**Research quadcopter with gimbal camera**

**Who and why**
- University and company labs that test flight, vision and mapping software outdoors.
- They need one aircraft that carries their code, a stabilised camera and a small experiment.

**Flight**
- 450 mm class, measured across opposite motors.
- Take-off mass 2,000 g with battery and camera, before payload.
- Hover 15 minutes on 320 W from a 14.6 V pack.
- 11 N of thrust from each rotor.
- No more than 650 x 650 mm over the turning rotors, 320 mm high.

**Payload**
- 200 g, up to 80 x 80 x 50 mm, carried underneath.
- Bolts to four M3 threads on a 64 mm square; USB-C, 5 V, 1.5 A.

**Camera and electronics**
- 4K camera, steady while the aircraft tilts 30°.
- Pan 110° each way, roll 40° each way, tilt from straight down to 60° up.
- At least 8 TOPS of computing aboard, centimetre positioning, direct radio link and mobile data.

**Use and safety**
- Dry weather, 0 to 40 °C.
- Survives a level landing at 1 m/s on a hard floor, with payload.
- A 20 N knock must not break an aerial.
- No wiring outside.
- A damaged arm is changed with hand tools, without soldering.
- The pilot can stop the rotors from afar. A person can then make the aircraft safe without reaching into a rotor disc.
- Coloured lights show its heading.

**Business**
- 200 a year.
- Middle price: cost matters, but after flight time and repair.
- We are a small assembly firm. Our suppliers machine, cut and form sheet, cast, mould plastics and rubber, print, make circuit boards and finish metal.

**Design reasoning**

**What has to be lifted, and for how long**

Fifteen minutes at 320 W is 80 Wh, or 89 Wh if a tenth stays in the pack. A four-cell 6 Ah pack holds 14.6 x 6 = 88 Wh and weighs 470 g, almost a quarter of the permitted mass. Everything else has to be light.

Motors 159 mm either side of the middle give a 450 mm diagonal and 318 mm between neighbours. For the same thrust, ideal hover power falls in proportion to propeller diameter, so an 8-inch propeller costs 25% more than a 10-inch one. A 12-inch one leaves only 13 mm between tips. I take 10 x 5 inch: 64 mm between tips and 572 mm over the discs. The discs pass over the body's corners, where the skin stays below 33 mm above the arm plane and the blades pass at about 46.

Each rotor gives an estimated 11 N at 8,500 rpm for 0.196 N m. A bought 2216 outrunner of 920 rpm/V makes about 0.0104 N m per ampere, so that is 19 A plus no-load current, within a 30 A controller channel but barely under the motor's own 20 A. Hover needs 5.4 N and 0.096 N m, against a continuous rating of 0.14. Two propellers turn each way. The clockwise motors have three flats on their seats and the others two, so neither propeller seats on the wrong motor.

**A frame inside a skin**

The shell could carry the arms itself. But printed nylon is about forty times less stiff than aluminium, and the shell is full of vents. So two 1.2 mm plates of 7075, 22 mm apart, carry the loads, and the 1.2 mm nylon skin covers them and holds light things, such as the camera and the top antenna. Laser cutting needs no tool at 200 a year and gives windows for cables.

Flat arms would be simple, but leave the motor leads outside. I use 16 x 0.8 mm tubes of 6061 with the leads inside. From the motor to the clamp's mouth is 83 mm, so full thrust puts 11 x 83 = 913 N mm on a section of 138 mm³, under 7 MPa. Stiffness, not strength, is the question, and I expect most of the give in the plates.

The arms run 41° from the cross axis, not 45°. That lengthens the bay between front and rear sockets by about 16 mm. Each tube enters a machined socket with four collet fingers, closed by a fluted M22 collar. The socket is bored out to 18.4 mm behind the jaws so that the fingers bend under hand torque. A key screw keeps the motor upright.

At the outer end, a pod in glass-filled nylon holds motor, lamp and aerial. It combines curved walls with several bores and is needed 800 times a year, which pays for a mould. A milled aluminium disc inside it carries the motor.

**Landing on two legs**

One leg a side, leaning 22°, keeps the space under the body open. I estimate 84 N/mm at each leg, still to be tested. With payload, each leg stops 1.2 kg from 1 m/s: √(84,000 x 1.205) = 318 N, plus weight, about 330 N.

That force acts 60 mm outside the leg's bolts, a moment of 20 N m. One plate alone, 38 mm wide between the upper plate's side windows, has a section of 9 mm³ and would see over 2,000 MPa. So a block stands between the plates over each leg, and four long bolts pass through everything. The plates then share the moment as push and pull, 20 / 0.0232 = about 860 N each. The leg is bought 16 x 14 mm carbon tube. At its socket's mouth it sees 330 x 128 x sin 22° = 15.8 N m, about 100 MPa with the direct load.

**Pack, payload and balance**

The pack slides in from the rear, between flared rails, onto its plug. Its middle lies 30 mm behind the rotors' centre, against the camera in the nose. By my estimate the centre of mass ends up 5.5 mm aft, so the rear rotors carry about 3.5% more than the mean.

The payload bolts under the battery box, with its face 66 mm above the floor. A slim USB-C socket lies midway between two of the bolts, where a plug that stands on the payload with a little play goes in as the payload is bolted on. The box, shells and gimbal frame are nylon powder prints: they have ducts, rails and bosses in many directions, and the volume doesn't repay moulds of that size.

**Three axes and no loose wires**

A two-axis gimbal would leave panning to the aircraft, which isn't steady enough for video. I use yaw, roll and pitch in that order, each with the same hollow-shaft motor, 16 mm across. The leads run through the 4 mm shafts and through ducts in the arms. Stops on yaw and pitch keep them from winding up; in roll the fork meets the yaw arm just past 50°.

The camera head is balanced on its axes, but the yaw arm and fork trail behind the yaw axis. If their 37 g centre 20 mm back, a 30° tilt asks 0.037 x 9.81 x 0.5 x 0.02 = 0.0036 N m. The motor's assumed rating is 0.01 N m continuous. For this size I would trust only 0.005 to 0.008 until I have its data sheet. The head's housing is aluminium, because the camera's heat has no other way out.

**Current, heat and signals**

Power goes from the pack to a board between the plates, then to the four-channel speed controller. The flight controller must hold the rotors to 8,500 rpm and the pack to 81 A, since the plug and pack are rated at 90 A and the board's terminals at 85 A. A fresh pack could drive more than that. Three 5 V converters keep the flight controller's supply apart from the computer's and the payload's.

The 10 TOPS computer sits under the roof grille with a heat sink and fan. The compass is in the tail, away from the main leads. The positioning antenna stands on the roof, and four rods hang under the arms for radio and modem, clear of the metal plates.

**Building and mending it**

The lower plate, with its sockets, goes into the lower shell and is screwed through it to the battery box. Boards follow, then the arms, plugged in while the frame is open. Leg blocks, upper plate and legs close the frame. The canopy goes on with its antenna lead plugged in; the lead is long enough to lift the canopy off again. The gimbal is built on its own and hangs in a chin held by four screws. Propellers come last.

To change an arm, I take off the canopy, undo the key screw, pull the plugs and turn the collar. The collar alone doesn't free it.

**Check against the brief**

- 450 mm class: met, 449.7 mm.
- Mass 2,000 g: missed. The parts add up to about 2,210 g. The arm sockets, battery box and shells must be lightened as far as the landing allows; what then remains of the 210 g is a question for the buyer.
- 15 minutes on 320 W: missed. I expect 340 W, and 88 x 0.9 / 340 gives 14 minutes; with payload about 12. At 2,000 g the rotors' 239 W at the shafts would fall by 14%, or 33 W, and 88 x 0.9 / 307 gives 15 minutes, with 3% to spare. A timed hover at the final mass must confirm that, since every gram left over costs time.
- 11 N a rotor: to be tested, with the current measured; above 20 A it needs a larger motor. Four times 11 N is 2.0 times the weight, 1.86 with payload.
- Size: met, 572 x 572 mm of 650 x 650, and 273 mm high of 320.
- Payload: met for room (66 mm for a height of 50), bolts and socket; the 200 g costs flight time.
- Camera ranges: met. Pan 125° and roll 50° each way, tilt 120° down and 80° up.
- Steadiness at 30° tilt: to be tested, because of the motors' torque. If their data sheet gives too little, the yaw arm needs a counterweight or a larger motor.
- 4K, computing, positioning and links: met by the ratings of the bought units: 10 TOPS against 8, an RTK receiver, a radio and a 4G modem.
- 0 to 40 °C: to be tested. The computer may run 40 K above the air, so at 80 °C on the hottest day, which its data sheet must allow. The pack's flight time at 0 °C must be worked out too. The vented body is for dry weather only.
- Landing at 1 m/s: to be tested. First the stress in the printed leg sockets, which pass the 20 N m to the bolts, must be worked out.
- Aerial knock: to be tested. A hanging rod sees about 7 MPa and the pod's spigot inside it about 13, but the top antenna's connector is unproven: 20 N at the tip bends it with about 1 N m, to be checked against its rating.
- No outside wiring: met. The camera fork's duct is open below at its bends, so that plugs can pass; two taped lids close it there. From a socket in the tail, a payload's own lead would run outside, so the socket is in the box's floor beside the radio, and the payload plugs on directly.
- Arm change: met, with the canopy off.
- Making safe: met. The receiver's kill switch stops the rotors; the safety button then bars arming. On the tail it would be only some 45 mm below the blades, and a hand from above would go through a disc, since the discs leave only 64 mm between them. So it sits in the sill under the battery door, over 130 mm below the blades and 43 mm outside both rear discs, where the hand comes from behind and below. It is sunk there so that the open door clears it.
- Lights: met. Red is on the aircraft's own left and green on its right, as is aviation practice.
- Cost: not costed. Parts and assembly must be priced for 200 a year before release.

One more weak spot: I estimate that the frame's twisting mode lies near the hover speed, 5,950 rpm or 99 Hz. Balanced propellers should keep the shake small, but don't remove the resonance. The plates' thickness or windows must change until the mode lies clear of the hover speed, and then the first hover must be logged.

The model below doesn't have the lighter sockets, box and shells or the changed plates yet, and must have them before its release.

design.py (build123d, millimetres) builds the pieces and their assembly, and ends with product, the parts list, where each made piece names the folder of its shop programs. Its other words: bodies: what moves as one, the first standing still; joins: how the copies of a body hold; joints: a tree, each at 0 in the pose drawn; after: joints that move first; holds_by: the pair that keeps a setting, or hand, or load; stops: copies that meet at the end of a range; cables: drawn only; order: each copy with the way it comes from, and how far; show: about six seconds of the product at work; comes_out: pulls right out; yearly: how many are made in a year; spec: the ratings, loads, sizes and flows of such a product; drives: what moves each axis; tools: tool points with their payload; balances: it walks, flies, swims or balances. Part 1 of 4:

FILE: design.py
"""Research quadcopter of the 450 mm class with a three-axis gimbal camera. The nose points to -y.

Pieces of the body have their origin where the rotors' middle meets the plane of the arms.
"""
import functools
import math

from build123d import *


# ---- Layout
MOTOR_XY = 159
ARM_Z = 173
ARM_ANGLE = 41  # from the cross axis
CORNERS = [(-1, -1), (1, -1), (1, 1), (-1, 1)]  # arms 1 to 4
TUBE_D, TUBE_WALL, ARM_WALL = 16, 1, 0.8
BOND_D = TUBE_D + 0.25  # glued seat of a tube
SLEEVE_D = 18.6
M3_FREE, INSERT_D, INSERT_L, SHORT_INSERT_L, SMALL_INSERT = 3.4, 4, 6, 4, (3.5, 5)  # the small insert is M2.5
LEAD_IN = 0.4
DRAFT = 0.01  # 0.6 degrees, on the short faces of mouldings

# ---- Shells. Rows: y, half width, bottom, top, fullness
WALL, SKIN, SEAM_Z, GAP = 1.6, 1.2, 4, 0.3
HULL = [(-120, 54, -17.5, 17, 4), (-117, 58, -20.5, 19.5, 3.7), (-110, 62.5, -23.5, 23.5, 3.4), (-100, 66.5, -25.5, 27, 3.3),
        (-85, 70, -26.5, 30.5, 3.4), (-60, 72, -27, 32.5, 3.5), (0, 72, -27, 33, 3.6), (60, 72, -27, 33, 3.6),
        (90, 70, -26.5, 32.5, 3.6), (108, 66, -25, 30.5, 3.6), (121, 60, -22, 25, 3.7), (128, 52, -17, 17, 4)]
NOSE_Y, TAIL_Y = HULL[0][0], HULL[-1][0]
HUMP_FOOT, ROOF_Z, HUMP_HALF, HUMP_TAPER, HUMP_EDGE = 24, 43, 42.5, 32, 9
HUMP_FRONT, HUMP_REAR, HUMP_CORNER, BROW = -53, 107, 38, 2.5
SCOOP_W, SCOOP_FRONT, SCOOP_Z, SCOOP_TILT, SCOOP_CORNER = 75, -109, 22.8, 11, 11
RIB_COUNT, RIB_PITCH, RIB_T = 10, 5.6, 1
RIB_OUTER, RIB_INNER = (-103, 39), (-88, 41)  # where a rib runs out, its height at the hump
GRILLE_W, GRILLE_L, GRILLE_T, GRILLE_Y = 49.4, 101, 1.5, 4
GRILLE_PITCH, GRILLE_HOLE, GRILLE_COUNT = (6.7, 16), (3, 10), (7, 6)
GRILLE_SCREWS, GRILLE_SCREW_D, GRILLE_CORNER, VENT_CORNER = [(sx * 20.1, sy * 46.5) for sx, sy in CORNERS], 2, 3, 0.6
PANEL_W, PANEL_H, PANEL_ROW, PANEL_SLOT = 104, 31, 6.7, 2.8
PANEL_COLUMNS = [(8.1, 13), (23.3, 10.4), (36.8, 10.2)]  # middle, length
EYES = [(50, 20, -112), (61.5, -1, -114)]  # x, z and front of the nose screws' bosses
EYE_D, EYE_BORE, EYE_SEAT, EAR_Y, EAR_D, EAR_L = 8.4, 6, -109, -104.5, 5, 7
BLISTER_AT, BLISTER = (51, -93, 23), (7.2, 16, 7.5)
CHIN_Z, CHIN_FLOOR = -41, 2
CHIN = [(CHIN_Z, 22.5, -112, -78, 4), (-17, 47, -117, -54, 12)]  # z, half width, front, rear, corner
CHIN_SCREWS, CHIN_SEAT, CHIN_JOINT, CHIN_BOSS = [(x, y) for x in (-32, 32) for y in (-100, -76)], -28.6, -26.8, 7  # outside the fork
SHELL_SCREWS = [(sx * 60, sy * 35) for sx, sy in CORNERS]
PILOT_D, PILOT_SEAT, PILOT_H, M3_COARSE = 5.6, 6.4, 1, 3.6  # room for two long prints to shrink unlike; ISO 273 coarse
ROOT_BOSS = [(14.5, 122), (12.4, 112)]  # radius and place of the flare round each arm
TAIL_VENTS, TAIL_VENT_Z, TAIL_SHELF = (-33, -17, 0, 17, 33), -6, (52, 23)

# ---- Frame
PLATE_T, PLATE_GAP = 1.2, 22
FLOOR_Z, DECK_Z = -PLATE_GAP / 2, PLATE_GAP / 2 + PLATE_T  # top faces of the two plates
PLATE_SIDE = [(34, -94), (66, -62), (54, -47), (54, -26), (65.5, -18), (65.5, 22), (54, 29), (54, 47), (66, 62), (34, 94)]
PLATE_NOTCH = [(15, -70), (15, -94)]  # for the pack's leads and the gimbal's cooler
PLATE_CORNER, WINDOW_CORNER = 5, 3
# x, y, width, length; both plates stay solid from leg to leg
LOWER_WINDOWS = [(0, -30, 40, 40), (0, 33, 22, 30), *[(side * x, *rest) for x, *rest in ((37, -36.5, 12, 21), (16, 74, 22, 26)) for side in (-1, 1)]]
UPPER_WINDOWS = [(0, -73, 20, 26), (0, -31, 36, 40), (0, 26, 36, 20), (0, 70, 58, 20), *[(side * x, *rest) for x, *rest in ((40, -31.5, 18, 29), (39, 34, 20, 26)) for side in (-1, 1)]]

# ---- Arms. Places named _S run inward from the motor's axis, the socket's own lengths outward from its inner end
SOCKET_S, SOCKET_BLOCK, SOCKET_BAR, SOCKET_D, SOCKET_L = 153, 20, 29.5, 22, 70
SOCKET_BORE, CABLE_BORE, TUBE_STOP = 16.1, 12, 23  # for 16 mm tube
WAIST_D, WAIST = 18.4, (33, 59.5)  # bored out between the tube's seat and the jaws, so that the fingers bend easily
SOCKET_THREAD, THREAD_PITCH, COLLAR_AT = (48.5, 61), 1, 51  # M22 x 1; it runs on past the collar, which needs 0.5 to close the collet
CONE = [(9.7, 65), (8.85, SOCKET_L)]  # collet
SLIT_W, SLIT_L, KEY_AT = 1, 19, 28
SOCKET_HOLES, SOCKET_TAP = [(x, z) for x in (-7.5, 7.5) for z in (5, 15)], 6
COLLAR_D, COLLAR_CORE, COLLAR_L, COLLAR_GRIP, COLLAR_DOME, COLLAR_EXIT = 26, 24.4, 22, 16.5, 3.3, 16.5
COLLAR_THREAD, COLLAR_RELIEF, RELIEF_D = 10.5, 2, 22.3
FLUTES, FLUTE_D, FLUTE_ROOT = 6, 10, 12.3
TUBE_END_S = 19
ARM_TUBE_L = SOCKET_S - TUBE_STOP - TUBE_END_S
POD_D, POD_BORE, POD_TOP, POD_BOTTOM, POD_FLAT, POD_ROUND = 31.4, 28.6, 13.7, -11.5, 21, 10.5
SLEEVE_S, PIN_S, ROD_S, POD_VENT, POD_SPIGOT = 38.5, 26, 23.5, (4.5, 0.8), 9
MOUNT_D, MOUNT_T, MOUNT_Z, MOUNT_EYE, MOUNT_NOTCH, MOUNT_SINK = 28.2, 5, 3.5, 8, (8, 8.5), (6, 1.5)
MOUNT_TAP, MOUNT_SCREW_HOLE, MOUNT_SCREW_SINK = 6, 2.2, 4.2  # M2 countersunk
MOTOR_Z = MOUNT_Z + MOUNT_T
MOTOR_HOLES = [(r * math.cos(math.radians(a)), r * math.sin(math.radians(a))) for r, a in ((8, 45), (9.5, 135), (8, 225), (9.5, 315))]  # 16 x 19 motor base
MOTOR_D, MOTOR_BASE, CAN_Z, STACK_Z, MOTOR_H = 28, 4.8, (5.5, 27.5), (8, 24), 30.5
DRIVE_D, DRIVE_FLAT, DRIVE_H, DRIVE_TAP = 9, 3.8, 3, 7.5  # propeller seat, tapped M5
FLATS_CCW, FLATS_CW = 2, 3  # neither propeller goes onto the other's seat
HUB_D, HUB_H, HUB_BORE, HUB_PARTING, PROP_R = 12.2, 10, 5.1, 6.5, 127
# radius; y and z of the leading edge; y and z of the trailing edge; camber; thickness at the edges
BLADE = [(3, -4, 7.7, 4, 5.5, 0.4, 4), (11, -5, 8.9, 5, 4.5, 1.7, 2.4), (25, -7.5, 11.3, 8.5, 3.6, 1.9, 1.2), (42, -9.5, 12.8, 13.5, 2.9, 1.5, 1), (58, -11, 12.9, 16, 3.3, 1.3, 1),
         (75, -11.5, 12.6, 15.5, 4.9, 1.1, 1), (92, -11.5, 12.1, 13, 6.4, 0.9, 1), (107, -11, 11.7, 9.5, 7.6, 0.7, 1), (118, -9.5, 11.2, 6.5, 8.3, 0.5, 1),
         (124, -7, 10.7, 4, 8.8, 0.3, 1), (PROP_R, -3.5, 10.2, 1.5, 9.3, 0.1, 1)]
CAP_D, CAP_T, CAP_FLATS = 16.4, 3, 15
CAP_SCREW, CAP_PITCH, CAP_SHANK, CAP_THREAD = 5, 0.8, 13.5, 8.5
LENS_D, LENS_T, LENS_EDGE, LAMP_SEAT, LAMP_DEPTH, LENS_BORE = 20.4, 1.5, 1, 18, 4.2, 15
LAMP_D, LAMP_T, LAMP_LEAD = 17.6, 1, 4.5
ROD_D, ROD_HEAD, ROD_L, ROD_NECK, ROD_BORE, ROD_FLOOR, ROD_CENTRE = 15, 17.4, 83, (10.5, 13.5), 12, 2, 1
DIPOLE_D, DIPOLE_L, DIPOLE_Z = 8, 68, -13

# ---- Landing gear. Lengths run up the leg from the skid's axis
GEAR_Y, SKID_X, SKID_L, LEG_LEAN = 2, 114, 214, 22
SKID_CAP_D, SKID_CAP_L, SKID_CAP_END = 18.8, 16.5, 2
SKID_Z = SKID_CAP_D / 2
TEE_L, TEE_H = 26, 23
LEG_FOOT, LEG_TOP, LEG_MOUTH = 9, 151, 128
LEG_HEAD, LEG_HEAD_X, LEG_BARREL, LEG_FLANGE = (20, 38, 13), 54, 21.5, 5
LEG_BOLT_X, LEG_BOLT_Y, CHEEK_T = 5, 14, 6.4
LEG_BOLTS = [(sx * LEG_BOLT_X, sy * LEG_BOLT_Y) for sx, sy in CORNERS]

# ---- Battery box
BAY_W, BAY_FOOT_W, BAY_FRONT, BAY_REAR, BAY_TOP, BAY_BOTTOM = 86, 76, -50, 99, -28, -103
BAY_LEAN, BAY_FACE, BAY_CHEEK = 1, 54, 1.5  # the front leans, and is swept back beside its flat middle
BAY_FLOOR, BAY_CORNER = 2, 2.4
BAY_SCREWS, CHANNEL_D, BAY_LEDGE = [(x, y) for x in (-38.5, 38.5) for y in (-20, 44)], 6.6, 2
BATTERY, BATTERY_Y, SHELF_Z = (65, 130, 40), -35, -80  # round four pouch cells of 60 x 104 x 8.5
GRIP, PACK_BUTTON, BUTTON_HOLE = (36, 13, 20), (25, 22), 14  # finger pocket; x and height of the pack's power button
RAIL_T, RAIL_FLARE = 1.2, 30
PLUG, PLUG_Y, PLUG_Z, PLUG_EARS, PLUG_LEAD = (21, 9, 10.5), -41.5, -54, 14.5, 1  # XT90: width, depth in the pack, height
TRAY_W, TRAY_LEG_D, TRAY_LEGS = 64, 6, [(side * x, y) for x, y in ((PLUG_EARS, PLUG_Y), (24, 44), (24, 86)) for side in (-1, 1)]
DOOR_T, DOOR_LUG, DOOR_BOSS, LATCH_Z = 2, 9, 8.5, -34.5
HINGE_Y, HINGE_Z, HINGE_D, HINGE_XS, DOOR_OPEN = BAY_REAR + 3.5, -85, 6, (16, 25, 32), 195  # the door's knuckle, then the box's
KNOB_D, KNOB_H, LATCH_L, LATCH_THREAD, LATCH_TURNS = 13, 13, 13, 4, 10
DOOR_PAD, PAD_SUNK, PAD_T, PAD_CORNER = (56, 12, 6), 0.4, 3, 2  # the door squeezes its pad by over a quarter
DOOR_PAD_AT = Pos(0, BAY_REAR + PAD_SUNK, SHELF_Z + 6.5) * Rot(90, 0, 0)
PAYLOAD_Y, PAYLOAD_PITCH, PAYLOAD_BOSS = -2, 64, (9, 4)  # four M3 on bosses that leave the radio its air
PAYLOAD_SCREWS = [(sx * PAYLOAD_PITCH / 2, PAYLOAD_Y + sy * PAYLOAD_PITCH / 2) for sx, sy in CORNERS]
USB_AT, USB_SCREWS = (PAYLOAD_PITCH / 2, PAYLOAD_Y, BAY_BOTTOM), [(0, -8.5), (0, 8.5)]  # payload port, midway between two of the payload's bolts
USB_BODY, USB_FLANGE, USB_MOUTH = (6, 11.5, 12), (7, 22, 1.5), 3.5  # the mouth ends just above the payload's face
SWITCH_D, SWITCH_WELL = 7, (15, 6.5)  # safety button, sunk in the sill so that the open door clears it
SWITCH_AT = (0, BAY_REAR - SWITCH_WELL[1], -93)
LEAD_AT, LEAD_SLOT = (36.4, 59), (4.4, 12)  # way down beside the pack for the leads of both
RADIO, RADIO_Y, RADIO_SCREWS = (54, 70, 16), 1, [(sx * 22, sy * 30) for sx, sy in CORNERS]
RADIO_PORTS = {"left rod": -20, "right rod": 20, "Ethernet": -24.5, "supply": 24.5}
SENSOR, SENSOR_Y, SENSOR_SCREWS = (35, 21, 12), 62, [(-14, 0), (14, 0)]

# ---- Electronics
PCB_T, LOW_STANDOFF, HIGH_STANDOFF, BOARD_CORNER, BOARD_HOLE = 1.6, 8, 6, 3, 3.2
BOARD_Z = FLOOR_Z + LOW_STANDOFF
POWER, POWER_Y, POWER_HOLES = (60, 62), -28, [(sx * 26, sy * 27) for sx, sy in CORNERS]
# sockets along the power board's edges: the lamps' on both, the next three on the right, the last three on the left
PORTS = {"front lamp": -19, "rear lamp": -11.8, "controller": -2, "radio": 8.3, "gimbal": 17.9, "switch": -4.6, "computer": 5, "tail": 17.1}
WIRE_X, TERMINAL_Y, TERMINAL, TERMINAL_PIN, M4_FREE = 7, 24, (10, 4), (4.435, 1.85), 4.3  # 10 mm solder-in terminal with an M4 thread; its pins' pitch and holes
TERMINALS = [(sx * WIRE_X, sy * TERMINAL_Y) for sx, sy in CORNERS]
TERMINAL_PINS = [(i * TERMINAL_PIN[0], k * TERMINAL_PIN[0]) for i in (-1, 0, 1) for k in (-1, 0, 1) if i or k]
LUG_Z, LUG_T, LUG_L, LUG_BARREL = BOARD_Z + PCB_T + TERMINAL[1], 0.8, 14, 5.5
ESC, ESC_Y, ESC_INLET, ESC_HOLES = (54, 42), 31, -5, [(sx * 15.25, sy * 15.25) for sx, sy in CORNERS]  # 30.5 mm pattern
BULLET_D, BULLET_PITCH, BULLET_Z = 3.5, 5.5, PCB_T + 2.5  # six sockets a side for 3.5 mm bullets
RTK, RTK_Y, UNIT_TAP = (40, 30.5, 15), 74, 4.5
MODULE, MODULE_AT, UNIT_SCREWS = (28, 32, 8), [(-16, -74), (16, -74)], [(0, -10), (0, 10)]  # Ethernet switch, modem
CONTROLLER, CONTROLLER_Y, CONTROLLER_PAD, CONTROLLER_PADS = (38, 54, 8), 64, 10, [(sx * 13, sy * 21) for sx, sy in CORNERS]
CONTROLLER_PORTS, TAIL_UNIT_X, TAIL_UNIT_Y = (-18, -9, 0, 9, 18), 13, 115
COMPASS, RECEIVER, COUPLER, COUPLER_AT = (18, 18, 4), (14, 18, 4), (5, 14, 5), (43.5, 29)
COMPUTER, COMPUTER_Y, COMPUTER_HOLES, COMPUTER_PORTS = (56, 85), -8, [(sx * 24.5, sy * 29) for sx, sy in CORNERS], (-16, 0, 16)
CHIP, CHIP_H, HEAT_PAD_T, HEAT_GAP = 19, 2.5, 1, 0.8  # the thermal pads are squeezed by a fifth
COMPUTER_Z = DECK_Z + HIGH_STANDOFF
SINK_Z = COMPUTER_Z + PCB_T + CHIP_H + HEAT_GAP
SINK_W, SINK_L, SINK_BASE, SINK_H = 41, 60, 2, 8
FINS, FIN_T, FIN_PITCH = 10, 1.2, 4
SINK_HOLES, SINK_HOLE_D, SINK_WELL = [(sx * 16, sy * 24) for sx, sy in CORNERS], 2.4, 6
FAN, FAN_SEAT, FAN_HOLES = (40, 40, 7), 4, [(-16, -16), (16, 16)]
ANTENNA_Y, ANTENNA_D, ANTENNA_H, ANTENNA_PAD = 75.5, 24, 57, (56, 3)
BASE_FLARE, BASE_SEAM = 2.5, 35
BASE_D, BASE_H, BASE_FLANGE, BASE_FLOOR, BASE_BORE, SMA_HOLE = 26.4, 14, (29, 1), 4, 24.4, 6.5  # SMA bulkhead, 1/4-36
SMA_D, SMA_L = 6.35, 12
BASE_SCREWS = [(8.5 * math.cos(math.radians(a)), 8.5 * math.sin(math.radians(a))) for a in (90, 210, 330)]

# ---- Gimbal. Its pieces have their origin where the three axes cross
GIMBAL_Y, GIMBAL_Z = -96, -81
DRUM_D, DRUM_FLOOR = 20, 2
SERVO_D, SERVO_L, SERVO_BASE, SERVO_BORE, STATOR_PCD, ROTOR_PCD = 16, 9, 2.6, 4, 11, 8  # gimbal motor
SERVO_SEAT, SERVO_PILOT, SERVO_ROOM, M16_FREE = SERVO_D + 0.3, SERVO_D + 0.03, SERVO_D + 1, 1.8  # printed, machined and running
YAW_FACE, ROLL_FACE, PITCH_FACE = 33, 28, 17.5  # the rotors' faces
YAW_DRUM, ROLL_DRUM, BEAM_W, BEAM_H = (27, 34.5), (31.5, 43.5), 12, 7.5
YAW_RANGE, ROLL_RANGE, PITCH_RANGE, OVERRUN = 125, 50, (-120, 80), 3  # the stops lie just past the ranges
YAW_GAP, YAW_TOOTH, YAW_TOOTH_H = 0.8, 30, 2.3  # the yaw stop's tooth: degrees wide, and high
DUCT_W, DUCT_H, DUCT_Z, DUCT_Y, DUCT_R = 5, 2.8, 29.8, 40.6, 5
LID_W, LID_T, LID_FROM = 8, 1.2, 12  # over the yaw arm's duct
DRUM_CAP, DRUM_CAP_T, DRUM_RECESS = 16, 1.2, 14.6
FORK_X, FORK_Y, FORK_H = (21.5, 29), (21.5, 30.7), 14
FORK_DUCT, FORK_DUCT_W, FORK_DUCT_H = [(24.7, 0), (24.7, 19.5), (15, 24.4), (0, 24.4)], 3, 3.6
FORK_LID_W, FORK_LID_FROM = 5.4, (7.5, 16)  # under the bends of the fork's duct
COVER_T, COVER_D, COVER_TAIL, COVER_SCREWS = 2.5, 17.6, (17, 11.6), [(13, -3.8), (13, 3.8)]
HEAD, HEAD_CORNER, HEAD_Y, HEAD_DRUM, HEAD_BLEND = (29.6, 27.4), 8, (-9, 15.5), 20.7, 2
HEAD_WALL, HEAD_BACK, HEAD_EDGE, HEAD_BOSS, HEAD_WAY = 1.3, 1.8, 3, 10, 11.6
BEZEL, BEZEL_CORNER, BEZEL_Y, BEZEL_CONE, GLASS_D, GLASS_Y = (32, 29), 9, -15, 21, 14, -11.8
BEZEL_SCREWS, CAMERA_SCREWS, CAMERA_Y = [(-3.5, -5.5), (3.5, -5.5)], [(-7.5, 7.5), (7.5, -7.5)], 2
CAMERA_T, CAMERA_PLUG = 1.2, (3, 10)  # the flat plug is 1 thick, and goes lengthwise through the 4 mm shafts
IDLER, IDLER_BORE, IDLER_SUNK, AXLE_D, AXLE_SHOULDER, AXLE_FLANGE = (6, 13, 5), 13.03, 1.5, 6.005, 8, 4.5  # bearing 686
STOP_LUG, STOP_R, STOP_LEAD = 3, 7.5, 4  # the pitch stop's lug and its track, whose round ends reach 4 degrees past the lug's middle
DAMPERS, DAMPER_H, DAMPER_NECK = [(sx * 18, sy * 10) for sx, sy in CORNERS], 7, 4
CRADLE, CRADLE_Z = (45, 28), CHIN_Z + CHIN_FLOOR + DAMPER_H - GIMBAL_Z  # the damped plate
GIMBAL_BOARD, GIMBAL_POSTS, GIMBAL_BOARD_Z = (30, 26), [(sx * 11.5, sy * 10) for sx, sy in CORNERS], CRADLE_Z + 7
ENCODER_TOP, COOLER, COOLER_Y = 2.8, (20, 5, 6), -2.5  # the video encoder's cooler: side, sink and fan

CUT = Mode.SUBTRACT


# ---- Features that many pieces share
def rod(d, start, end, mode=Mode.ADD):
    """A cylinder between two points."""
    way = Vector(end) - Vector(start)
    add(Solid.make_cylinder(d / 2, way.length, Plane(start, z_dir=way)), mode=mode)


def post(d, z0, z1, at=((0, 0),), mode=Mode.ADD):
    """Upright cylinders."""
    add([Solid.make_cylinder(d / 2, z1 - z0, Plane((x, y, z0))) for x, y in at], mode=mode)


def cone(d0, d1, start, end, mode=Mode.ADD):
    """A drafted cylinder between two points."""
    way = Vector(end) - Vector(start)
    add(Solid.make_cone(d0 / 2, d1 / 2, way.length, Plane(start, z_dir=way)), mode=mode)


def block(xs, ys, zs, mode=Mode.ADD):
    """A box between two values on each axis."""
    add(Solid.make_box(*(abs(b - a) for a, b in (xs, ys, zs)), Plane((min(xs), min(ys), min(zs)))), mode=mode)


def slab(w, l, corner, z0, z1, at=(0, 0), mode=Mode.ADD):
    """An upright prism with round corners."""
    with BuildSketch(Plane.XY.offset(z0)) as outline:
        with Locations(at):
            RectangleRounded(w, l, corner)
    extrude(outline.sketch, z1 - z0, mode=mode)


def turned(profile, mode=Mode.ADD):
    """A profile of (r, z) revolved about z. A third number is the radius of the arc that leads to that point."""
    with BuildSketch(Plane.XZ) as half:
        with BuildLine():
            for a, b in zip(profile, profile[1:] + profile[:1]):
                RadiusArc(a[:2], b[:2], b[2]) if len(b) > 2 else Line(a[:2], b)
        make_face()
    revolve(half.sketch, Axis.Z, mode=mode)


def across(y):
    """The plane at y, with the piece's x and z as its axes; it faces forward."""
    return Plane.XZ.offset(-y)


def ring_of(pcd, first, count=3):
    return [(pcd / 2 * math.cos(a), pcd / 2 * math.sin(a)) for a in (math.radians(first + k * 360 / count) for k in range(count))]


def shifted(points, x=0, y=0):
    return [(px + x, py + y) for px, py in points]


def both_sides(points):
    """The right half of an outline, closed by its mirror image."""
    return points + [(-x, y) for x, y in reversed(points)]


def frame_at(origin, z_dir, x_dir=None):
    return Location(Plane(origin, x_dir=x_dir, z_dir=z_dir))


# ---- Places, in the body's coordinates
ARMS = [Pos(sx * MOTOR_XY, sy * MOTOR_XY) * Rot(0, 0, math.degrees(math.atan2(sy * math.tan(math.radians(ARM_ANGLE)), sx))) for sx, sy in CORNERS]
SKIDS = [Pos(side * SKID_X, GEAR_Y, SKID_Z - ARM_Z) * Rot(0, 0, 90 - side * 90) for side in (1, -1)]
LEG_HEADS = [Pos(side * LEG_HEAD_X, GEAR_Y, FLOOR_Z - PLATE_T) * Rot(0, 0, 90 - side * 90) for side in (1, -1)]
LEAN = Rot(0, -LEG_LEAN, 0)
LEG_IN_HEAD = LEG_HEADS[0].inverse() * SKIDS[0] * LEAN


def along_arm(s):
    """On an arm, s inward of its motor: z points outward and y up."""
    return frame_at((-s, 0, 0), (1, 0, 0), (0, 1, 0))


def spot(place, x=0, y=0, z=0):
    return tuple((place * Pos(x, y, z)).position)


SOCKET_SCREWS = [spot(arm, z - SOCKET_S, x)[:2] for arm in ARMS for x, z in SOCKET_HOLES]
LEG_PLATE_BOLTS = [spot(head, x, y)[:2] for head in LEG_HEADS for x, y in LEG_BOLTS]
LOW_STANDOFFS = shifted(POWER_HOLES, y=POWER_Y) + shifted(ESC_HOLES, y=ESC_Y)
HIGH_STANDOFFS = shifted(COMPUTER_HOLES, y=COMPUTER_Y)
RTK_SCREWS = shifted(UNIT_SCREWS, y=RTK_Y)
MODULE_SCREWS = [p for x, y in MODULE_AT for p in shifted(UNIT_SCREWS, x, y)]
LOWER_HOLES = SOCKET_SCREWS + LEG_PLATE_BOLTS + BAY_SCREWS + LOW_STANDOFFS + RTK_SCREWS
UPPER_HOLES = SOCKET_SCREWS + LEG_PLATE_BOLTS + HIGH_STANDOFFS + MODULE_SCREWS
LOWER_OUTLINE, UPPER_OUTLINE = both_sides(PLATE_NOTCH + PLATE_SIDE), both_sides(PLATE_SIDE)


# ---- The body's skin
def hull_section(y, half, low, high, fullness):
    """A superellipse across the body, widest in the plane of the arms."""
    edges = []
    for rise in (high, low):
        rays = [(math.cos(k * math.pi / 16), math.sin(k * math.pi / 16)) for k in range(17)]
        sizes = [(abs(c) ** fullness + abs(s) ** fullness) ** (1 / fullness) for c, s in rays]
        points = [Vector(half * c / q, y, rise * round(s / q, 9)) for (c, s), q in zip(rays, sizes)]
        ways = [Vector(0, 0, way * rise * math.pi / 16) for way in (1, -1)]
        edges.append(Edge.make_spline(points, ways, parameters=list(range(17)), scale=False))
    return Wire(edges)


def even(rows, count=34):
    """Rows at even steps, on curves that pass through the given ones without overshooting."""
    steps = [math.hypot(b[0] - a[0], max(abs(v - u) for u, v in zip(a[1:4], b[1:4]))) for a, b in zip(rows, rows[1:])]
    rates = [[(v - u) / h for u, v in zip(a, b)] for a, b, h in zip(rows, rows[1:], steps)]
    slopes = [rates[0], *([2 * p * q / (p + q) if p * q > 0 else 0 for p, q in zip(a, b)] for a, b in zip(rates, rates[1:])), rates[-1]]
    out = []
    for i in range(count):
        s, k = i * sum(steps) / (count - 1), 0
        while k < len(steps) - 1 and s > steps[k]:
            s, k = s - steps[k], k + 1
        t, h = s / steps[k], steps[k]
        out.append([(1 + 2 * t) * (1 - t) ** 2 * a + t * (1 - t) ** 2 * h * p + t * t * (3 - 2 * t) * b + t * t * (t - 1) * h * q
                    for a, b, p, q in zip(rows[k], rows[k + 1], slopes[k], slopes[k + 1])])
    return out


@functools.cache
def hull(inset=0):
    """The lofted body, or the room that lies inset inside it."""
    rows = []
    for k, (y, *sizes, fullness) in enumerate(HULL):
        a, b = HULL[max(k - 1, 0)], HULL[min(k + 1, len(HULL) - 1)]
        end = (k == 0) - (k == len(HULL) - 1)
        walls = [inset * (0.5 if end else math.hypot(1, (b[i] - a[i]) / (b[0] - a[0]))) for i in (1, 2, 3)]
        rows.append((y + end * inset, *(size - math.copysign(wall, size) for size, wall in zip(sizes, walls)), fullness))
    return Solid.make_loft([hull_section(*row) for row in even(rows)])


def hump(inset=0):
    """The raised roof over the computer."""
    side = inset / math.cos(math.radians(HUMP_TAPER))
    with BuildPart() as part:
        with BuildSketch(Plane.XY.offset(HUMP_FOOT)):
            RectangleRounded(2 * (HUMP_HALF - side), 2 * (HUMP_REAR - side), HUMP_CORNER - side)
        extrude(amount=ROOF_Z - inset - HUMP_FOOT, taper=HUMP_TAPER)
        fillet(part.edges().group_by(Axis.Z)[-1], HUMP_EDGE - inset)
        split(bisect_by=across(HUMP_FRONT + (inset + BROW if inset else 0)), keep=Keep.BOTTOM)
    return part.part


def scoop(grow, z0, z1):
    """A prism on the slope that leads up to the hump, from z0 to z1 above that slope."""
    slope = Plane((0, SCOOP_FRONT, SCOOP_Z)).rotated((SCOOP_TILT, 0, 0))
    length = (HUMP_FRONT - SCOOP_FRONT) / math.cos(math.radians(SCOOP_TILT))
    with BuildPart() as part:
        with BuildSketch(slope.offset(z0)) as outline:
            with Locations((0, -grow)):
                Rectangle(SCOOP_W + 2 * grow, length + BROW + 2 * grow, align=(Align.CENTER, Align.MIN))
            fillet(outline.vertices().group_by(Axis.Y)[0], SCOOP_CORNER + grow)
        extrude(amount=z1 - z0)
    return part.part


def chin(inset=0):
    """The tapered housing of the gimbal's dampers."""
    with BuildPart() as part:
        for z, half, front, rear, corner in CHIN:
            with BuildSketch(Plane.XY.offset(z)):
                with Locations((0, (front + rear) / 2 - 0.2 * inset)):
                    RectangleRounded(2 * half - 2.9 * inset, rear - front - 2.5 * inset, corner - inset)
        loft(ruled=True)
        if inset:
            split(bisect_by=Plane.XY.offset(CHIN_Z + CHIN_FLOOR))
    return part.part


def nose_eye(side, x, z, front, reach):
    """A boss for a nose screw, and the pocket behind it that takes the panel's ear; the pocket opens by reach along z."""
    x *= side
    rod(EYE_D, (x, front, z), (x, EAR_Y, z))
    rod(EYE_BORE, (x, front - 4, z), (x, EYE_SEAT, z), CUT)
    rod(2.5, (x, EYE_SEAT, z), (x, EAR_Y, z), CUT)
    with BuildSketch(across(EAR_Y)) as pocket:
        SlotCenterPoint((x, z + reach / 2), (x, z), EAR_D + 2 * GAP)
    extrude(pocket.sketch, -EAR_L - 4, mode=CUT)


def root_bosses():
    (r0, s0), (r1, s1) = ROOT_BOSS
    add([Solid.make_cone(r0, r1, s0 - s1, Plane(arm * along_arm(s0))) for arm in ARMS])


def nose_opening():
    with BuildSketch(across(NOSE_Y - 1)) as opening:
        SlotOverall(PANEL_W + 2 * GAP, PANEL_H + 2 * GAP)
    extrude(opening.sketch, -WALL - 4, mode=CUT)


def make_upper_shell():
    apron, above_apron, under_apron, roof, roof_room = scoop(0, -5, 0), scoop(0, 0, 9), scoop(SKIN, -SKIN, 9), hump(), hump(SKIN)
    core, wall_y = hump(SKIN / 2), HUMP_FRONT + BROW
    with BuildPart() as room:
        add(hull(SKIN))
        add(under_apron, mode=CUT)
        add(roof_room)
    with BuildPart() as part:
        add(hull())
        add(above_apron, mode=CUT)
        add(apron)
        add(roof)
        # recess under the brow, and the ten ribs that run into it
        with BuildSketch(across(HUMP_FRONT)) as recess:
            Polygon(*both_sides([(33, ROOF_Z - 8.6), (28, ROOF_Z - 2.2)]), align=None)
            fillet(recess.vertices().group_by(Axis.Y)[-1], 5)
        extrude(amount=-BROW, mode=CUT)
        for k in range(RIB_COUNT):
            x = (k - (RIB_COUNT - 1) / 2) * RIB_PITCH
            toe, top = RIB_INNER if abs(x) < 2 * RIB_PITCH else RIB_OUTER
            toe_z = SCOOP_Z + (toe - SCOOP_FRONT) * math.tan(math.radians(SCOOP_TILT))
            with BuildSketch(Plane.YZ.offset(x)):
                Polygon((toe, toe_z - 1), (wall_y + 1, ROOF_Z - 10), (wall_y + 1, top), (HUMP_FRONT - 5, top - 1), (toe, toe_z + 0.6), align=None)
            extrude(amount=RIB_T / 2, both=True)
        for side in (-1, 1):
            egg = Solid.make_sphere(1).rotate(Axis.Y, 90).rotate(Axis.Z, 90).transform_geometry(Matrix([[BLISTER[0], 0, 0, 0], [0, BLISTER[1], 0, 0], [0, 0, BLISTER[2], 0]]))
            add(egg.translate((side * BLISTER_AT[0], *BLISTER_AT[1:])))
        root_bosses()
        add(room.part, mode=CUT)
        split(bisect_by=Plane.XY.offset(SEAM_Z))
        nose_opening()
        for side in (-1, 1):
            nose_eye(side, *EYES[0], -10)
        for arm in ARMS:
            rod(SOCKET_D + 2 * GAP, spot(arm, -SOCKET_S + SOCKET_BLOCK), spot(arm, -SOCKET_S + SOCKET_L), CUT)
        # a thick roof under the antenna
        with BuildPart(mode=Mode.PRIVATE) as pad:
            post(ANTENNA_PAD[0], ROOF_Z - ANTENNA_PAD[1], ROOF_Z, [(0, ANTENNA_Y)])
            add(core, mode=Mode.INTERSECT)
        add(pad.part)
        # grille seat with its four screw bosses
        slab(GRILLE_W + 3, GRILLE_L + 3, 4, ROOF_Z - 3, ROOF_Z - SKIN + GAP, (0, GRILLE_Y))
        slab(GRILLE_W - 5, GRILLE_L - 8, 2, ROOF_Z - 4, ROOF_Z, (0, GRILLE_Y), CUT)
        post(5.5, ROOF_Z - 6.5, ROOF_Z - GRILLE_T, shifted(GRILLE_SCREWS, y=GRILLE_Y))
        slab(GRILLE_W + 2 * GAP, GRILLE_L + 2 * GAP, GRILLE_CORNER, ROOF_Z - GRILLE_T, ROOF_Z + 1, (0, GRILLE_Y), CUT)
        post(1.35, ROOF_Z - 6.5, ROOF_Z, shifted(GRILLE_SCREWS, y=GRILLE_Y), CUT)
        # seam round the antenna
        with Locations((0, ANTENNA_Y, ROOF_Z)):
            add(Solid.make_torus(BASE_SEAM / 2, GAP), mode=CUT)
        # antenna seat
        post(BASE_FLANGE[0], ROOF_Z - 2, ROOF_Z, [(0, ANTENNA_Y)])
        post(10, ROOF_Z - 3, ROOF_Z, [(0, ANTENNA_Y)], CUT)
        post(M3_FREE, ROOF_Z - 3, ROOF_Z, shifted(BASE_SCREWS, y=ANTENNA_Y), CUT)
        # bosses with inserts for the four shell screws
        with BuildPart(mode=Mode.PRIVATE) as bosses:
            post(8.5, SEAM_Z, ROOF_Z, SHELL_SCREWS)
            add(hull(SKIN / 2), mode=Mode.INTERSECT)
        add(bosses.part)
        post(INSERT_D, SEAM_Z, SEAM_Z + INSERT_L + 3, SHELL_SCREWS, CUT)
        post(PILOT_SEAT, SEAM_Z, SEAM_Z + PILOT_H, SHELL_SCREWS, CUT)
    return part.part


def make_lower_shell():
    bay_middle = (0, (BAY_FRONT + BAY_REAR) / 2)
    with BuildPart() as part:
        add(hull())
        slab(BAY_W, BAY_REAR - BAY_FRONT, 1, BAY_TOP, BAY_TOP + 8, bay_middle)
        root_bosses()
        add(hull(SKIN), mode=CUT)
        slab(BAY_W - 2 * WALL, BAY_REAR - BAY_FRONT - 2 * WALL, 1, BAY_TOP + WALL, BAY_TOP + 9, bay_middle, CUT)
        split(bisect_by=Plane.XY.offset(SEAM_Z), keep=Keep.BOTTOM)
        nose_opening()
        for side in (-1, 1):
            x, z, front = EYES[1]
            add(Solid.make_cone(EYE_D / 2 - 0.2, 2.5, 20, Plane((side * x, front + 5, z), z_dir=(side * 0.27, 1, 0))).cut(hull(SKIN / 2)))
            nose_eye(side, x, z, front, 10)
        for arm in ARMS:
            with BuildSketch(Plane(arm * along_arm(SOCKET_S - SOCKET_BLOCK))):
                SlotCenterPoint((0, SEAM_Z), (0, 0), SOCKET_D + 2 * GAP)
            extrude(amount=SOCKET_L - SOCKET_BLOCK, mode=CUT)
        # hatch for the gimbal's controller and bosses for the chin
        slab(44, 37, 4, BAY_TOP, BAY_TOP + 9, (0, GIMBAL_Y + 2.5), CUT)
        post(CHIN_BOSS, CHIN_JOINT, CHIN_JOINT + 7, CHIN_SCREWS)
        post(SMALL_INSERT[0], CHIN_JOINT, CHIN_JOINT + 7, CHIN_SCREWS, CUT)
        # posts between the battery box and the lower plate, and the cable window
        post(8.5, BAY_TOP, FLOOR_Z - PLATE_T, BAY_SCREWS)
        post(M3_FREE, BAY_TOP, FLOOR_Z, BAY_SCREWS, CUT)
        slab(66, 13, 3, BAY_TOP, BAY_TOP + WALL, (0, PLUG_Y + 0.5), CUT)
        slab(*LEAD_SLOT, 1, BAY_TOP, BAY_TOP + WALL, LEAD_AT, CUT)
        # rails that hold the pack down, with a ramp at the door, and the lug for the door's screw
        over_pack, mouth = SHELF_Z + BATTERY[2] + 1, BAY_REAR - 3
        for side in (-1, 1):
            with BuildSketch(Plane.YZ.offset(side * 20)):
                Polygon((BATTERY_Y + 6, BAY_TOP), (BATTERY_Y + 6, over_pack), (mouth - RAIL_FLARE, over_pack), (mouth, BAY_TOP - 2), (mouth, BAY_TOP), align=None)
            extrude(amount=RAIL_T / 2, both=True)
        block((-DOOR_LUG / 2, DOOR_LUG / 2), (BAY_REAR - 10, BAY_REAR), (LATCH_Z - DOOR_LUG / 2, BAY_TOP))
        rod(INSERT_D, (0, BAY_REAR - 8, LATCH_Z), (0, BAY_REAR, LATCH_Z), CUT)
        # openings for the leg sockets
        for head in LEG_HEADS:
            slab(LEG_HEAD[0] + 2 * GAP, LEG_HEAD[1] + 2 * GAP, 4, BAY_TOP - 2, FLOOR_Z, spot(head)[:2], CUT)
            rod(LEG_BARREL + 2 * GAP, spot(head * LEG_IN_HEAD, z=LEG_MOUTH), spot(head * LEG_IN_HEAD, z=LEG_TOP + 6), CUT)
        # screw wells with pilots for the upper shell
        with BuildPart(mode=Mode.PRIVATE) as wells:
            post(9.4, BAY_TOP, SEAM_Z, SHELL_SCREWS)
            add(hull(SKIN / 2), mode=Mode.INTERSECT)
        add(wells.part)
        post(PILOT_D, SEAM_Z, SEAM_Z + PILOT_H, SHELL_SCREWS)
        post(6.4, BAY_TOP, SEAM_Z - 3, SHELL_SCREWS, CUT)
        post(M3_COARSE, SEAM_Z - 3, SEAM_Z + PILOT_H, SHELL_SCREWS, CUT)
        # tail vents, and the shelf of the compass and the receiver
        with BuildSketch(across(TAIL_Y + 1)):
            with Locations(*[(x, TAIL_VENT_Z) for x in TAIL_VENTS]), GridLocations(0, PANEL_ROW - 1, 1, 3):
                SlotOverall(12, PANEL_SLOT)
        extrude(amount=WALL + 2, mode=CUT)
        slab(*TAIL_SHELF, 1, SEAM_Z - WALL, SEAM_Z - GAP, (0, TAIL_Y - (TAIL_SHELF[1] + SKIN) / 2))
    return part.part


def make_chin():
    """It carries the gimbal on its dampers, and comes off with it after four screws."""
    housing, room, within = chin(), chin(WALL), chin(WALL / 2)
    with BuildPart() as part:
        add(housing)
        add(room, mode=CUT)
        add(hull().translate((0, 0, -GAP)), mode=CUT)
        # the gimbal's column, its dampers and the screw wells
        post(DRUM_D + 3, CHIN_Z, CHIN_Z + CHIN_FLOOR, [(0, GIMBAL_Y)], CUT)
        post(DAMPER_NECK, CHIN_Z, CHIN_Z + CHIN_FLOOR, shifted(DAMPERS, y=GIMBAL_Y), CUT)
        with BuildPart(mode=Mode.PRIVATE) as wells:
            post(CHIN_BOSS + 2, CHIN_Z, CHIN_JOINT, CHIN_SCREWS)
            add(within, mode=Mode.INTERSECT)
        add(wells.part)
        post(5.3, CHIN_Z, CHIN_SEAT, CHIN_SCREWS, CUT)
        post(2.9, CHIN_SEAT, CHIN_JOINT, CHIN_SCREWS, CUT)
        post(CHIN_BOSS + 2 * GAP, CHIN_JOINT, CHIN_JOINT + 7, CHIN_SCREWS, CUT)
        # vents in the rear slope, where the cooler's air leaves
        with BuildSketch(across(CHIN[0][3] - 2)):
            with Locations((0, CHIN_Z + 7.5)), GridLocations(PANEL_ROW, 0, 7, 1):
                SlotOverall(8, PANEL_SLOT, rotation=90)
        extrude(amount=-20, mode=CUT)
    return part.part


def make_nose_panel():
    (top_x, top_z, _), (side_x, side_z, _) = EYES
    with BuildPart() as part:
        with BuildSketch(across(NOSE_Y)):
            SlotOverall(PANEL_W, PANEL_H)
            for side in (-1, 1):
                for column, (x, length) in enumerate(PANEL_COLUMNS):
                    rows = (-1.5, 1.5) if column == 1 else (-1.5, -0.5, 0.5, 1.5)
                    with Locations(*[(side * x, row * PANEL_ROW + 0.5) for row in rows]):
                        SlotOverall(length, PANEL_SLOT, mode=CUT)
                with Locations((side * PANEL_COLUMNS[1][0], 0.7)):
                    SlotOverall(12, 3.2, rotation=90, mode=CUT)
                with Locations((side * 46, 0.7)):
                    Circle(0.8, mode=CUT)
        extrude(amount=-2)
        # brackets that reach the four nose screws
        for side in (-1, 1):
            block((side * 47.5, side * 50.5), (NOSE_Y + 2, EAR_Y + 3), (-4, 4))
            with BuildSketch(across(EAR_Y)):
                for x, z in ((top_x, top_z), (side_x, side_z)):
                    SlotCenterPoint((side * (x + top_x) / 2, (z + side_z) / 2), (side * x, z), EAR_D)
                with Locations((side * top_x, side_z)):
                    Circle(4)
            extrude(amount=-EAR_L)
            for x, z, _ in EYES:
                rod(1.8, (side * x, EAR_Y, z), (side * x, EAR_Y + EAR_L, z), CUT)
    return part.part


def grille_holes():
    """Middle and length of each vent: the corner vents make room for the screws, and the middle column has a blank."""
    holes = []
    for i in range(GRILLE_COUNT[0]):
        for k in range(GRILLE_COUNT[1]):
            x, y = (i - 3) * GRILLE_PITCH[0], (k - 2.5) * GRILLE_PITCH[1]
            if i in (0, 6) and k in (0, 5):
                holes.append((x, y - math.copysign(GRILLE_HOLE[1] / 4, y), GRILLE_HOLE[1] / 2))
            elif not (i == 3 and k in (2, 3)):
                holes.append((x, y, GRILLE_HOLE[1]))
    return holes


def make_roof_grille():
    with BuildPart() as part:
        with BuildSketch():
            RectangleRounded(GRILLE_W, GRILLE_L, GRILLE_CORNER)
            for x, y, length in grille_holes():
                with Locations((x, y)):
                    RectangleRounded(GRILLE_HOLE[0], length, VENT_CORNER, mode=CUT)
            with Locations(*GRILLE_SCREWS):
                Circle(GRILLE_SCREW_D / 2, mode=CUT)
        extrude(amount=GRILLE_T)
    return part.part


# ---- Battery box
def bay_half(z):
    """Half the box's width at z: it tapers toward its floor."""
    return (BAY_FOOT_W + (BAY_W - BAY_FOOT_W) * (z - BAY_BOTTOM) / (BAY_TOP - BAY_BOTTOM)) / 2


def tub(inset=0):
    """The battery box as one solid, or the room inside it."""
    with BuildPart() as part:
        for z in (BAY_BOTTOM + (BAY_FLOOR if inset else 0), BAY_TOP):
            half, front = bay_half(z) - inset, BAY_FRONT + (BAY_TOP - z) * math.tan(math.radians(BAY_LEAN)) + inset
            with BuildSketch(Plane.XY.offset(z)) as level:
                Polygon(*both_sides([(BAY_FACE / 2, front), (half, front + BAY_CHEEK), (half, BAY_REAR)]), align=None)
                fillet(level.vertices().group_by(Axis.Y)[1], BAY_CORNER - inset)
        loft(ruled=True)
        # a channel up to each screw
        with BuildSketch(Plane.XY.offset(BAY_BOTTOM)):
            for x, y in BAY_SCREWS:
                SlotCenterPoint((x + math.copysign(5, x), y), (x, y), CHANNEL_D + 2 * inset)
        extrude(amount=BAY_TOP - BAY_BOTTOM - (0 if inset else BAY_LEDGE), mode=CUT)
    return part.part


def knuckles(x0, x1, bore):
    """A pair of the door's hinge knuckles, on webs from the plane of the box's mouth."""
    for side in (-1, 1):
        ends = [(side * x, HINGE_Y, HINGE_Z) for x in (x0, x1)]
        block((side * x0, side * x1), (BAY_REAR, HINGE_Y), (HINGE_Z, HINGE_Z + HINGE_D / 2))
        rod(HINGE_D, *ends)
        rod(bore, *ends, CUT)


def make_battery_box():
    outside, room, floor, rail_z = tub(), tub(WALL), BAY_BOTTOM + BAY_FLOOR, SHELF_Z + BATTERY[2] / 2
    guide, wall, mouth = BATTERY[0] / 2 + GAP, bay_half(rail_z), BAY_REAR - 2
    with BuildPart() as part:
        add(outside)
        # the rear is open above a sill
        with BuildPart(mode=Mode.PRIVATE) as hollow:
            add(room)
            block((-BAY_W, BAY_W), (BAY_REAR - WALL, BAY_REAR), (BAY_BOTTOM, HINGE_Z + HINGE_D / 2), CUT)
            # rails that lead the pack from the mouth to its plug
            for side in (-1, 1):
                with BuildSketch(Plane.XY.offset(rail_z)):
                    Polygon(*[(side * x, y) for x, y in ((guide, BATTERY_Y), (wall, BATTERY_Y), (wall, mouth), (wall - WALL, mouth), (guide, mouth - RAIL_FLARE))][::side], align=None)
                extrude(amount=RAIL_T / 2, both=True, mode=CUT)
            slab(*LEAD_SLOT, 1, rail_z - RAIL_T, rail_z + RAIL_T, LEAD_AT)  # leads pass the right rail here
        add(hollow.part, mode=CUT)
        # the safety button's well in the sill
        x, y, z = SWITCH_AT
        rod(SWITCH_WELL[0] + 2 * WALL, (x, y - SKIN, z), (x, BAY_REAR, z))
        rod(SWITCH_WELL[0], (x, y, z), (x, BAY_REAR, z), CUT)
        rod(SWITCH_D + 0.2, (x, y - SKIN, z), (x, y, z), CUT)
        knuckles(HINGE_XS[1] + GAP, HINGE_XS[2], 2.1)
        # bosses for the payload
        post(PAYLOAD_BOSS[0], BAY_BOTTOM - PAYLOAD_BOSS[1], floor + 1, PAYLOAD_SCREWS)
        post(INSERT_D, BAY_BOTTOM - PAYLOAD_BOSS[1], floor + 1, PAYLOAD_SCREWS, CUT)
        # opening and screw bosses of the payload port
        post(4.5, BAY_BOTTOM, floor + 3, shifted(USB_SCREWS, *USB_AT[:2]))
        post(1.35, BAY_BOTTOM, floor + 3, shifted(USB_SCREWS, *USB_AT[:2]), CUT)
        slab(USB_BODY[0] + 2 * GAP, USB_BODY[1] + 2 * GAP, 1, BAY_BOTTOM, floor, USB_AT[:2], CUT)
        # screw holes, vents, and windows for the downward sensor and for the radio's cooling
        post(M3_FREE, BAY_TOP - BAY_LEDGE, BAY_TOP, BAY_SCREWS, CUT)
        post(M3_FREE, BAY_BOTTOM, floor, shifted(RADIO_SCREWS, y=RADIO_Y) + shifted(SENSOR_SCREWS, y=SENSOR_Y), CUT)
        post(2.5, BAY_BOTTOM, floor, TRAY_LEGS, CUT)
        slab(20, 12, 3, BAY_BOTTOM, floor, (0, SENSOR_Y), CUT)
        slab(34, 60, 5, BAY_BOTTOM, floor, (0, RADIO_Y), CUT)
        with BuildSketch(Plane.XY.offset(BAY_BOTTOM)):
            with Locations(*{(0, y) for _, y in TRAY_LEGS[2:]}), GridLocations(PANEL_ROW, 0, 5, 1):
                SlotOverall(11, PANEL_SLOT, rotation=90)
        extrude(amount=BAY_FLOOR, mode=CUT)
        with BuildSketch(across(BAY_REAR)):
            with Locations(*[(k * PANEL_ROW, floor + 6) for k in (-4, -3, -2, 2, 3, 4)]):  # beside the button's well
                SlotOverall(8, PANEL_SLOT, rotation=90)
        extrude(amount=WALL, mode=CUT)
    return part.part


def make_battery_tray():
    floor, under = BAY_BOTTOM + BAY_FLOOR, SHELF_Z - WALL
    with BuildPart() as part:
        block((-TRAY_W / 2, TRAY_W / 2), (BATTERY_Y - 2, BAY_REAR - 3.5), (under, SHELF_Z))
        block((-TRAY_W / 2, TRAY_W / 2), (BATTERY_Y - 4, BATTERY_Y + 0.5), (under - 5, SHELF_Z))
        slab(42, 30, 5, under, SHELF_Z, (0, SENSOR_Y + 2), CUT)  # ahead of this window the tray shields the pack from the radio's heat
        for side in (-1, 1):
            block((side * (TRAY_W / 2 - 2.5), side * TRAY_W / 2), (BATTERY_Y - 2, BAY_REAR - 3.5), (under - 5, under))
        post(TRAY_LEG_D, floor, SHELF_Z, TRAY_LEGS)
        # the pack's stop, with the posts of the plug
        post(TRAY_LEG_D, SHELF_Z, PLUG_Z, TRAY_LEGS[:2])
        block((-PLUG_EARS - 3, PLUG_EARS + 3), (BATTERY_Y - 2, BATTERY_Y), (SHELF_Z, PLUG_Z))
        for x, y in TRAY_LEGS[:2]:
            block((x - 2, x + 2), (y, BATTERY_Y - 2), (under - 5, PLUG_Z))
        # a ramp for the pack
        with BuildSketch(Plane.YZ):
            Polygon((BAY_REAR - 8, SHELF_Z), (BAY_REAR - 3.5, SHELF_Z - WALL / 2), (BAY_REAR - 3.5, SHELF_Z), align=None)
        extrude(amount=TRAY_W / 2, both=True, mode=CUT)
        post(1.8, PLUG_Z - 6, PLUG_Z, TRAY_LEGS[:2], CUT)
        post(1.8, floor, floor + 9, TRAY_LEGS, CUT)
    return part.part

def make_battery_door():
    face, boss = BAY_REAR + DOOR_T, BAY_REAR + DOOR_BOSS
    with BuildPart() as part:
        with BuildSketch(across(BAY_REAR)):
            Polygon(*both_sides([(bay_half(z), z) for z in (HINGE_Z, BAY_TOP - GAP)]), align=None)
            with Locations((PACK_BUTTON[0], SHELF_Z + PACK_BUTTON[1])):
                Circle(BUTTON_HOLE / 2, mode=CUT)
        extrude(amount=-DOOR_T)
        for side in (-1, 1):
            block((side * HINGE_XS[1], side * BAY_W), (BAY_REAR, face), (HINGE_Z, HINGE_Z + HINGE_D / 2 + 0.5), CUT)
        knuckles(*HINGE_XS[:2], 2 + GAP)
        with BuildSketch(Plane(DOOR_PAD_AT)):  # seat of the pad
            RectangleRounded(DOOR_PAD[0] + 2 * GAP, DOOR_PAD[1] + 2 * GAP, PAD_CORNER)
        extrude(amount=PAD_SUNK, mode=CUT)
        # the screw's thread draws back into this boss, whose insert keeps it captive
        rod(DOOR_LUG, (0, face, LATCH_Z), (0, boss, LATCH_Z))
        rod(M3_FREE, (0, BAY_REAR, LATCH_Z), (0, boss, LATCH_Z), CUT)
        rod(INSERT_D, (0, boss - SHORT_INSERT_L, LATCH_Z), (0, boss, LATCH_Z), CUT)
    return part.part


def foam_pad(w, l, t):
    with BuildPart() as part:
        slab(w, l, PAD_CORNER, 0, t)
    return part.part


def make_door_pad():
    return foam_pad(*DOOR_PAD)


def make_controller_pad():
    return foam_pad(CONTROLLER_PAD, CONTROLLER_PAD, PAD_T)


# ---- Frame
def frame_plate(outline, windows, holes):
    with BuildPart() as part:
        with BuildSketch() as plate:
            Polygon(*outline, align=None)
            fillet(plate.vertices(), PLATE_CORNER)
            for x, y, w, l in windows:
                with Locations((x, y)):
                    RectangleRounded(w, l, WINDOW_CORNER, mode=CUT)
            with Locations(*holes):
                Circle(M3_FREE / 2, mode=CUT)
        extrude(amount=PLATE_T)
    return part.part


def make_lower_plate():
    return frame_plate(LOWER_OUTLINE, LOWER_WINDOWS, LOWER_HOLES)


def make_upper_plate():
    return frame_plate(UPPER_OUTLINE, UPPER_WINDOWS, UPPER_HOLES)


# ---- Arms
SOCKET_OUTSIDE = [(SOCKET_BAR / 2, 0), (SOCKET_BAR / 2, SOCKET_BLOCK), (SOCKET_D / 2, SOCKET_BLOCK), (SOCKET_D / 2, SOCKET_THREAD[1] - 0.8),
                  (SOCKET_D / 2 - 0.8, SOCKET_THREAD[1]), (CONE[0][0], SOCKET_THREAD[1]), *CONE]
SOCKET_INSIDE = [(SOCKET_BORE / 2 + 0.3, SOCKET_L), (SOCKET_BORE / 2, SOCKET_L - 0.3), (SOCKET_BORE / 2, TUBE_STOP), (CABLE_BORE / 2, TUBE_STOP), (CABLE_BORE / 2, 0)]


def make_arm_socket():
    with BuildPart() as part:
        turned(SOCKET_OUTSIDE + SOCKET_INSIDE)
        post(WAIST_D, *WAIST, mode=CUT)
        block((-PLATE_GAP / 2, PLATE_GAP / 2), (-PLATE_GAP / 2, PLATE_GAP / 2), (0, SOCKET_L), Mode.INTERSECT)
        with PolarLocations(0, 2, angular_range=180):
            block((-SOCKET_D, SOCKET_D), (-SLIT_W / 2, SLIT_W / 2), (SOCKET_L - SLIT_L, SOCKET_L), CUT)
        for x, z in SOCKET_HOLES:
            for side in (-1, 1):
                rod(3, (x, side * PLATE_GAP / 2, z), (x, side * (PLATE_GAP / 2 - SOCKET_TAP), z), CUT)
        rod(3, (0, 0, KEY_AT), (0, SOCKET_D, KEY_AT), CUT)
    return part.part


def cone_radius(z):
    """The collet's cone, at z along the collar."""
    (r0, z0), (r1, z1) = CONE
    return r0 + (r1 - r0) * (z + COLLAR_AT - z0) / (z1 - z0)


COLLAR_OUTSIDE = [(COLLAR_D / 2 - 0.5, 0), (COLLAR_D / 2, 0.5), (COLLAR_D / 2, COLLAR_GRIP), (COLLAR_CORE / 2, COLLAR_GRIP + 1),
                  (COLLAR_CORE / 2, COLLAR_L - COLLAR_DOME), (COLLAR_CORE / 2 - COLLAR_DOME, COLLAR_L, -COLLAR_DOME)]
CONE_FROM, CONE_TO = COLLAR_THREAD + COLLAR_RELIEF, COLLAR_L - 2
COLLAR_INSIDE = [(COLLAR_EXIT / 2, COLLAR_L), (COLLAR_EXIT / 2, CONE_TO), (cone_radius(CONE_TO), CONE_TO), (cone_radius(CONE_FROM), CONE_FROM),
                 (RELIEF_D / 2, CONE_FROM), (RELIEF_D / 2, COLLAR_THREAD), (SOCKET_D / 2, COLLAR_THREAD), (SOCKET_D / 2, 0.3), (SOCKET_D / 2 + 0.3, 0)]


def make_arm_collar():
    with BuildPart() as part:
        turned(COLLAR_OUTSIDE + COLLAR_INSIDE)
        post(FLUTE_D, 0, COLLAR_L, ring_of(2 * FLUTE_ROOT + FLUTE_D, 0, FLUTES), CUT)
    return part.part


def tube(length, wall=TUBE_WALL):
    with BuildPart() as part:
        post(TUBE_D, 0, length)
        post(TUBE_D - 2 * wall, 0, length, mode=CUT)
    return part.part


# diameter, place along the tube and side: key screw, pin and the coaxial cable's way
ARM_TUBE_HOLES = [(3.1, KEY_AT - TUBE_STOP, 1), (2.1, SOCKET_S - TUBE_STOP - PIN_S, 1), (4, SOCKET_S - TUBE_STOP - ROD_S, -1)]


def make_arm_tube():
    with BuildPart() as part:
        add(tube(ARM_TUBE_L, ARM_WALL))
        for d, z, side in ARM_TUBE_HOLES:
            rod(d, (0, 0, z), (0, side * TUBE_D, z), CUT)
    return part.part


POD_LEDGE, LENS_Z = POD_BORE / 2 - 1.3, POD_BOTTOM + LAMP_DEPTH
LAMP_Z = LENS_Z + 1 + LAMP_T  # the back of the lamp board
# the seats of the lamp board and the motor mount, from above, and of the lens, from below
POD_ROOM = [(0, LENS_Z), (LENS_BORE / 2, LENS_Z), (LENS_BORE / 2, LAMP_Z - LAMP_T), (LAMP_SEAT / 2, LAMP_Z - LAMP_T), (LAMP_SEAT / 2, LAMP_Z),
            (POD_LEDGE - 2, LAMP_Z), (POD_LEDGE - 0.1, -2), (POD_LEDGE, MOUNT_Z),
            (POD_BORE / 2 - 0.1, MOUNT_Z), (POD_BORE / 2, POD_TOP - LEAD_IN), (POD_BORE / 2 + LEAD_IN, POD_TOP), (0, POD_TOP)]
LENS_ROOM = [(0, POD_BOTTOM), (LAMP_SEAT / 2 + LEAD_IN, POD_BOTTOM), (LAMP_SEAT / 2 + 0.05, POD_BOTTOM + LEAD_IN), (LAMP_SEAT / 2, LENS_Z), (0, LENS_Z)]


def pod_tube_seat():  # deeper than the sawn tube, which the pin locates
    end, d = TUBE_END_S - 0.5, TUBE_D + 0.15
    with BuildPart() as part:
        cone(d + 2 * DRAFT * (SLEEVE_S - end), d, (-SLEEVE_S, 0, 0), (-end, 0, 0))
        cone(12.4, 12.2, (-end, 0, 0), (-8, 0, 0))
    return part.part


def pod_moulding():
    r, tip, seat = POD_D / 2, POD_BOTTOM - POD_SPIGOT, pod_tube_seat()
    with BuildPart() as part:
        turned([(0, POD_BOTTOM), (POD_FLAT / 2, POD_BOTTOM), (r - 0.05, -2.5, -POD_ROUND), (r, 0), (r - DRAFT * POD_TOP, POD_TOP), (0, POD_TOP)])
        rod(SLEEVE_D, (-SLEEVE_S, 0, 0), (-5, 0, 0))
        cone(TUBE_D, TUBE_D - 2 * DRAFT * POD_BOTTOM, (-ROD_S, 0, POD_BOTTOM), (-ROD_S, 0, 0))
        cone(ROD_BORE - 0.4, ROD_BORE - 0.2, (-ROD_S, 0, tip), (-ROD_S, 0, POD_BOTTOM))
        chamfer(part.edges().group_by(Axis.Z)[0], LEAD_IN)
        turned(POD_ROOM, CUT)
        turned(LENS_ROOM, CUT)
        add(seat, mode=CUT)
        # the dipole's seat, its cable's way and the pin's hole
        cone(DIPOLE_D + 0.3, DIPOLE_D + 0.1, (-ROD_S, 0, tip), (-ROD_S, 0, DIPOLE_Z), CUT)
        cone(DIPOLE_D - 0.8, DIPOLE_D - 1.1, (-ROD_S, 0, DIPOLE_Z), (-ROD_S, 0, 0), CUT)
        post(2.1, 0, SLEEVE_D, [(-PIN_S, 0)], CUT)
    return part.part


def make_motor_pod():
    moulding, (vent_d, vent_z), screws_z = pod_moulding(), POD_VENT, MOUNT_Z + MOUNT_T / 2
    with BuildPart() as part:
        add(moulding)
        rod(MOUNT_SCREW_HOLE, (0, -POD_D, screws_z), (0, POD_D, screws_z), CUT)
        for side in (-1, 1):
            depth = (MOUNT_SCREW_SINK - MOUNT_SCREW_HOLE) / 2
            cone(MOUNT_SCREW_SINK, MOUNT_SCREW_HOLE, (0, side * POD_D / 2, screws_z), (0, side * (POD_D / 2 - depth), screws_z), CUT)
        rod(vent_d, (0, 0, vent_z), (POD_D, 0, vent_z), CUT)
    return part.part
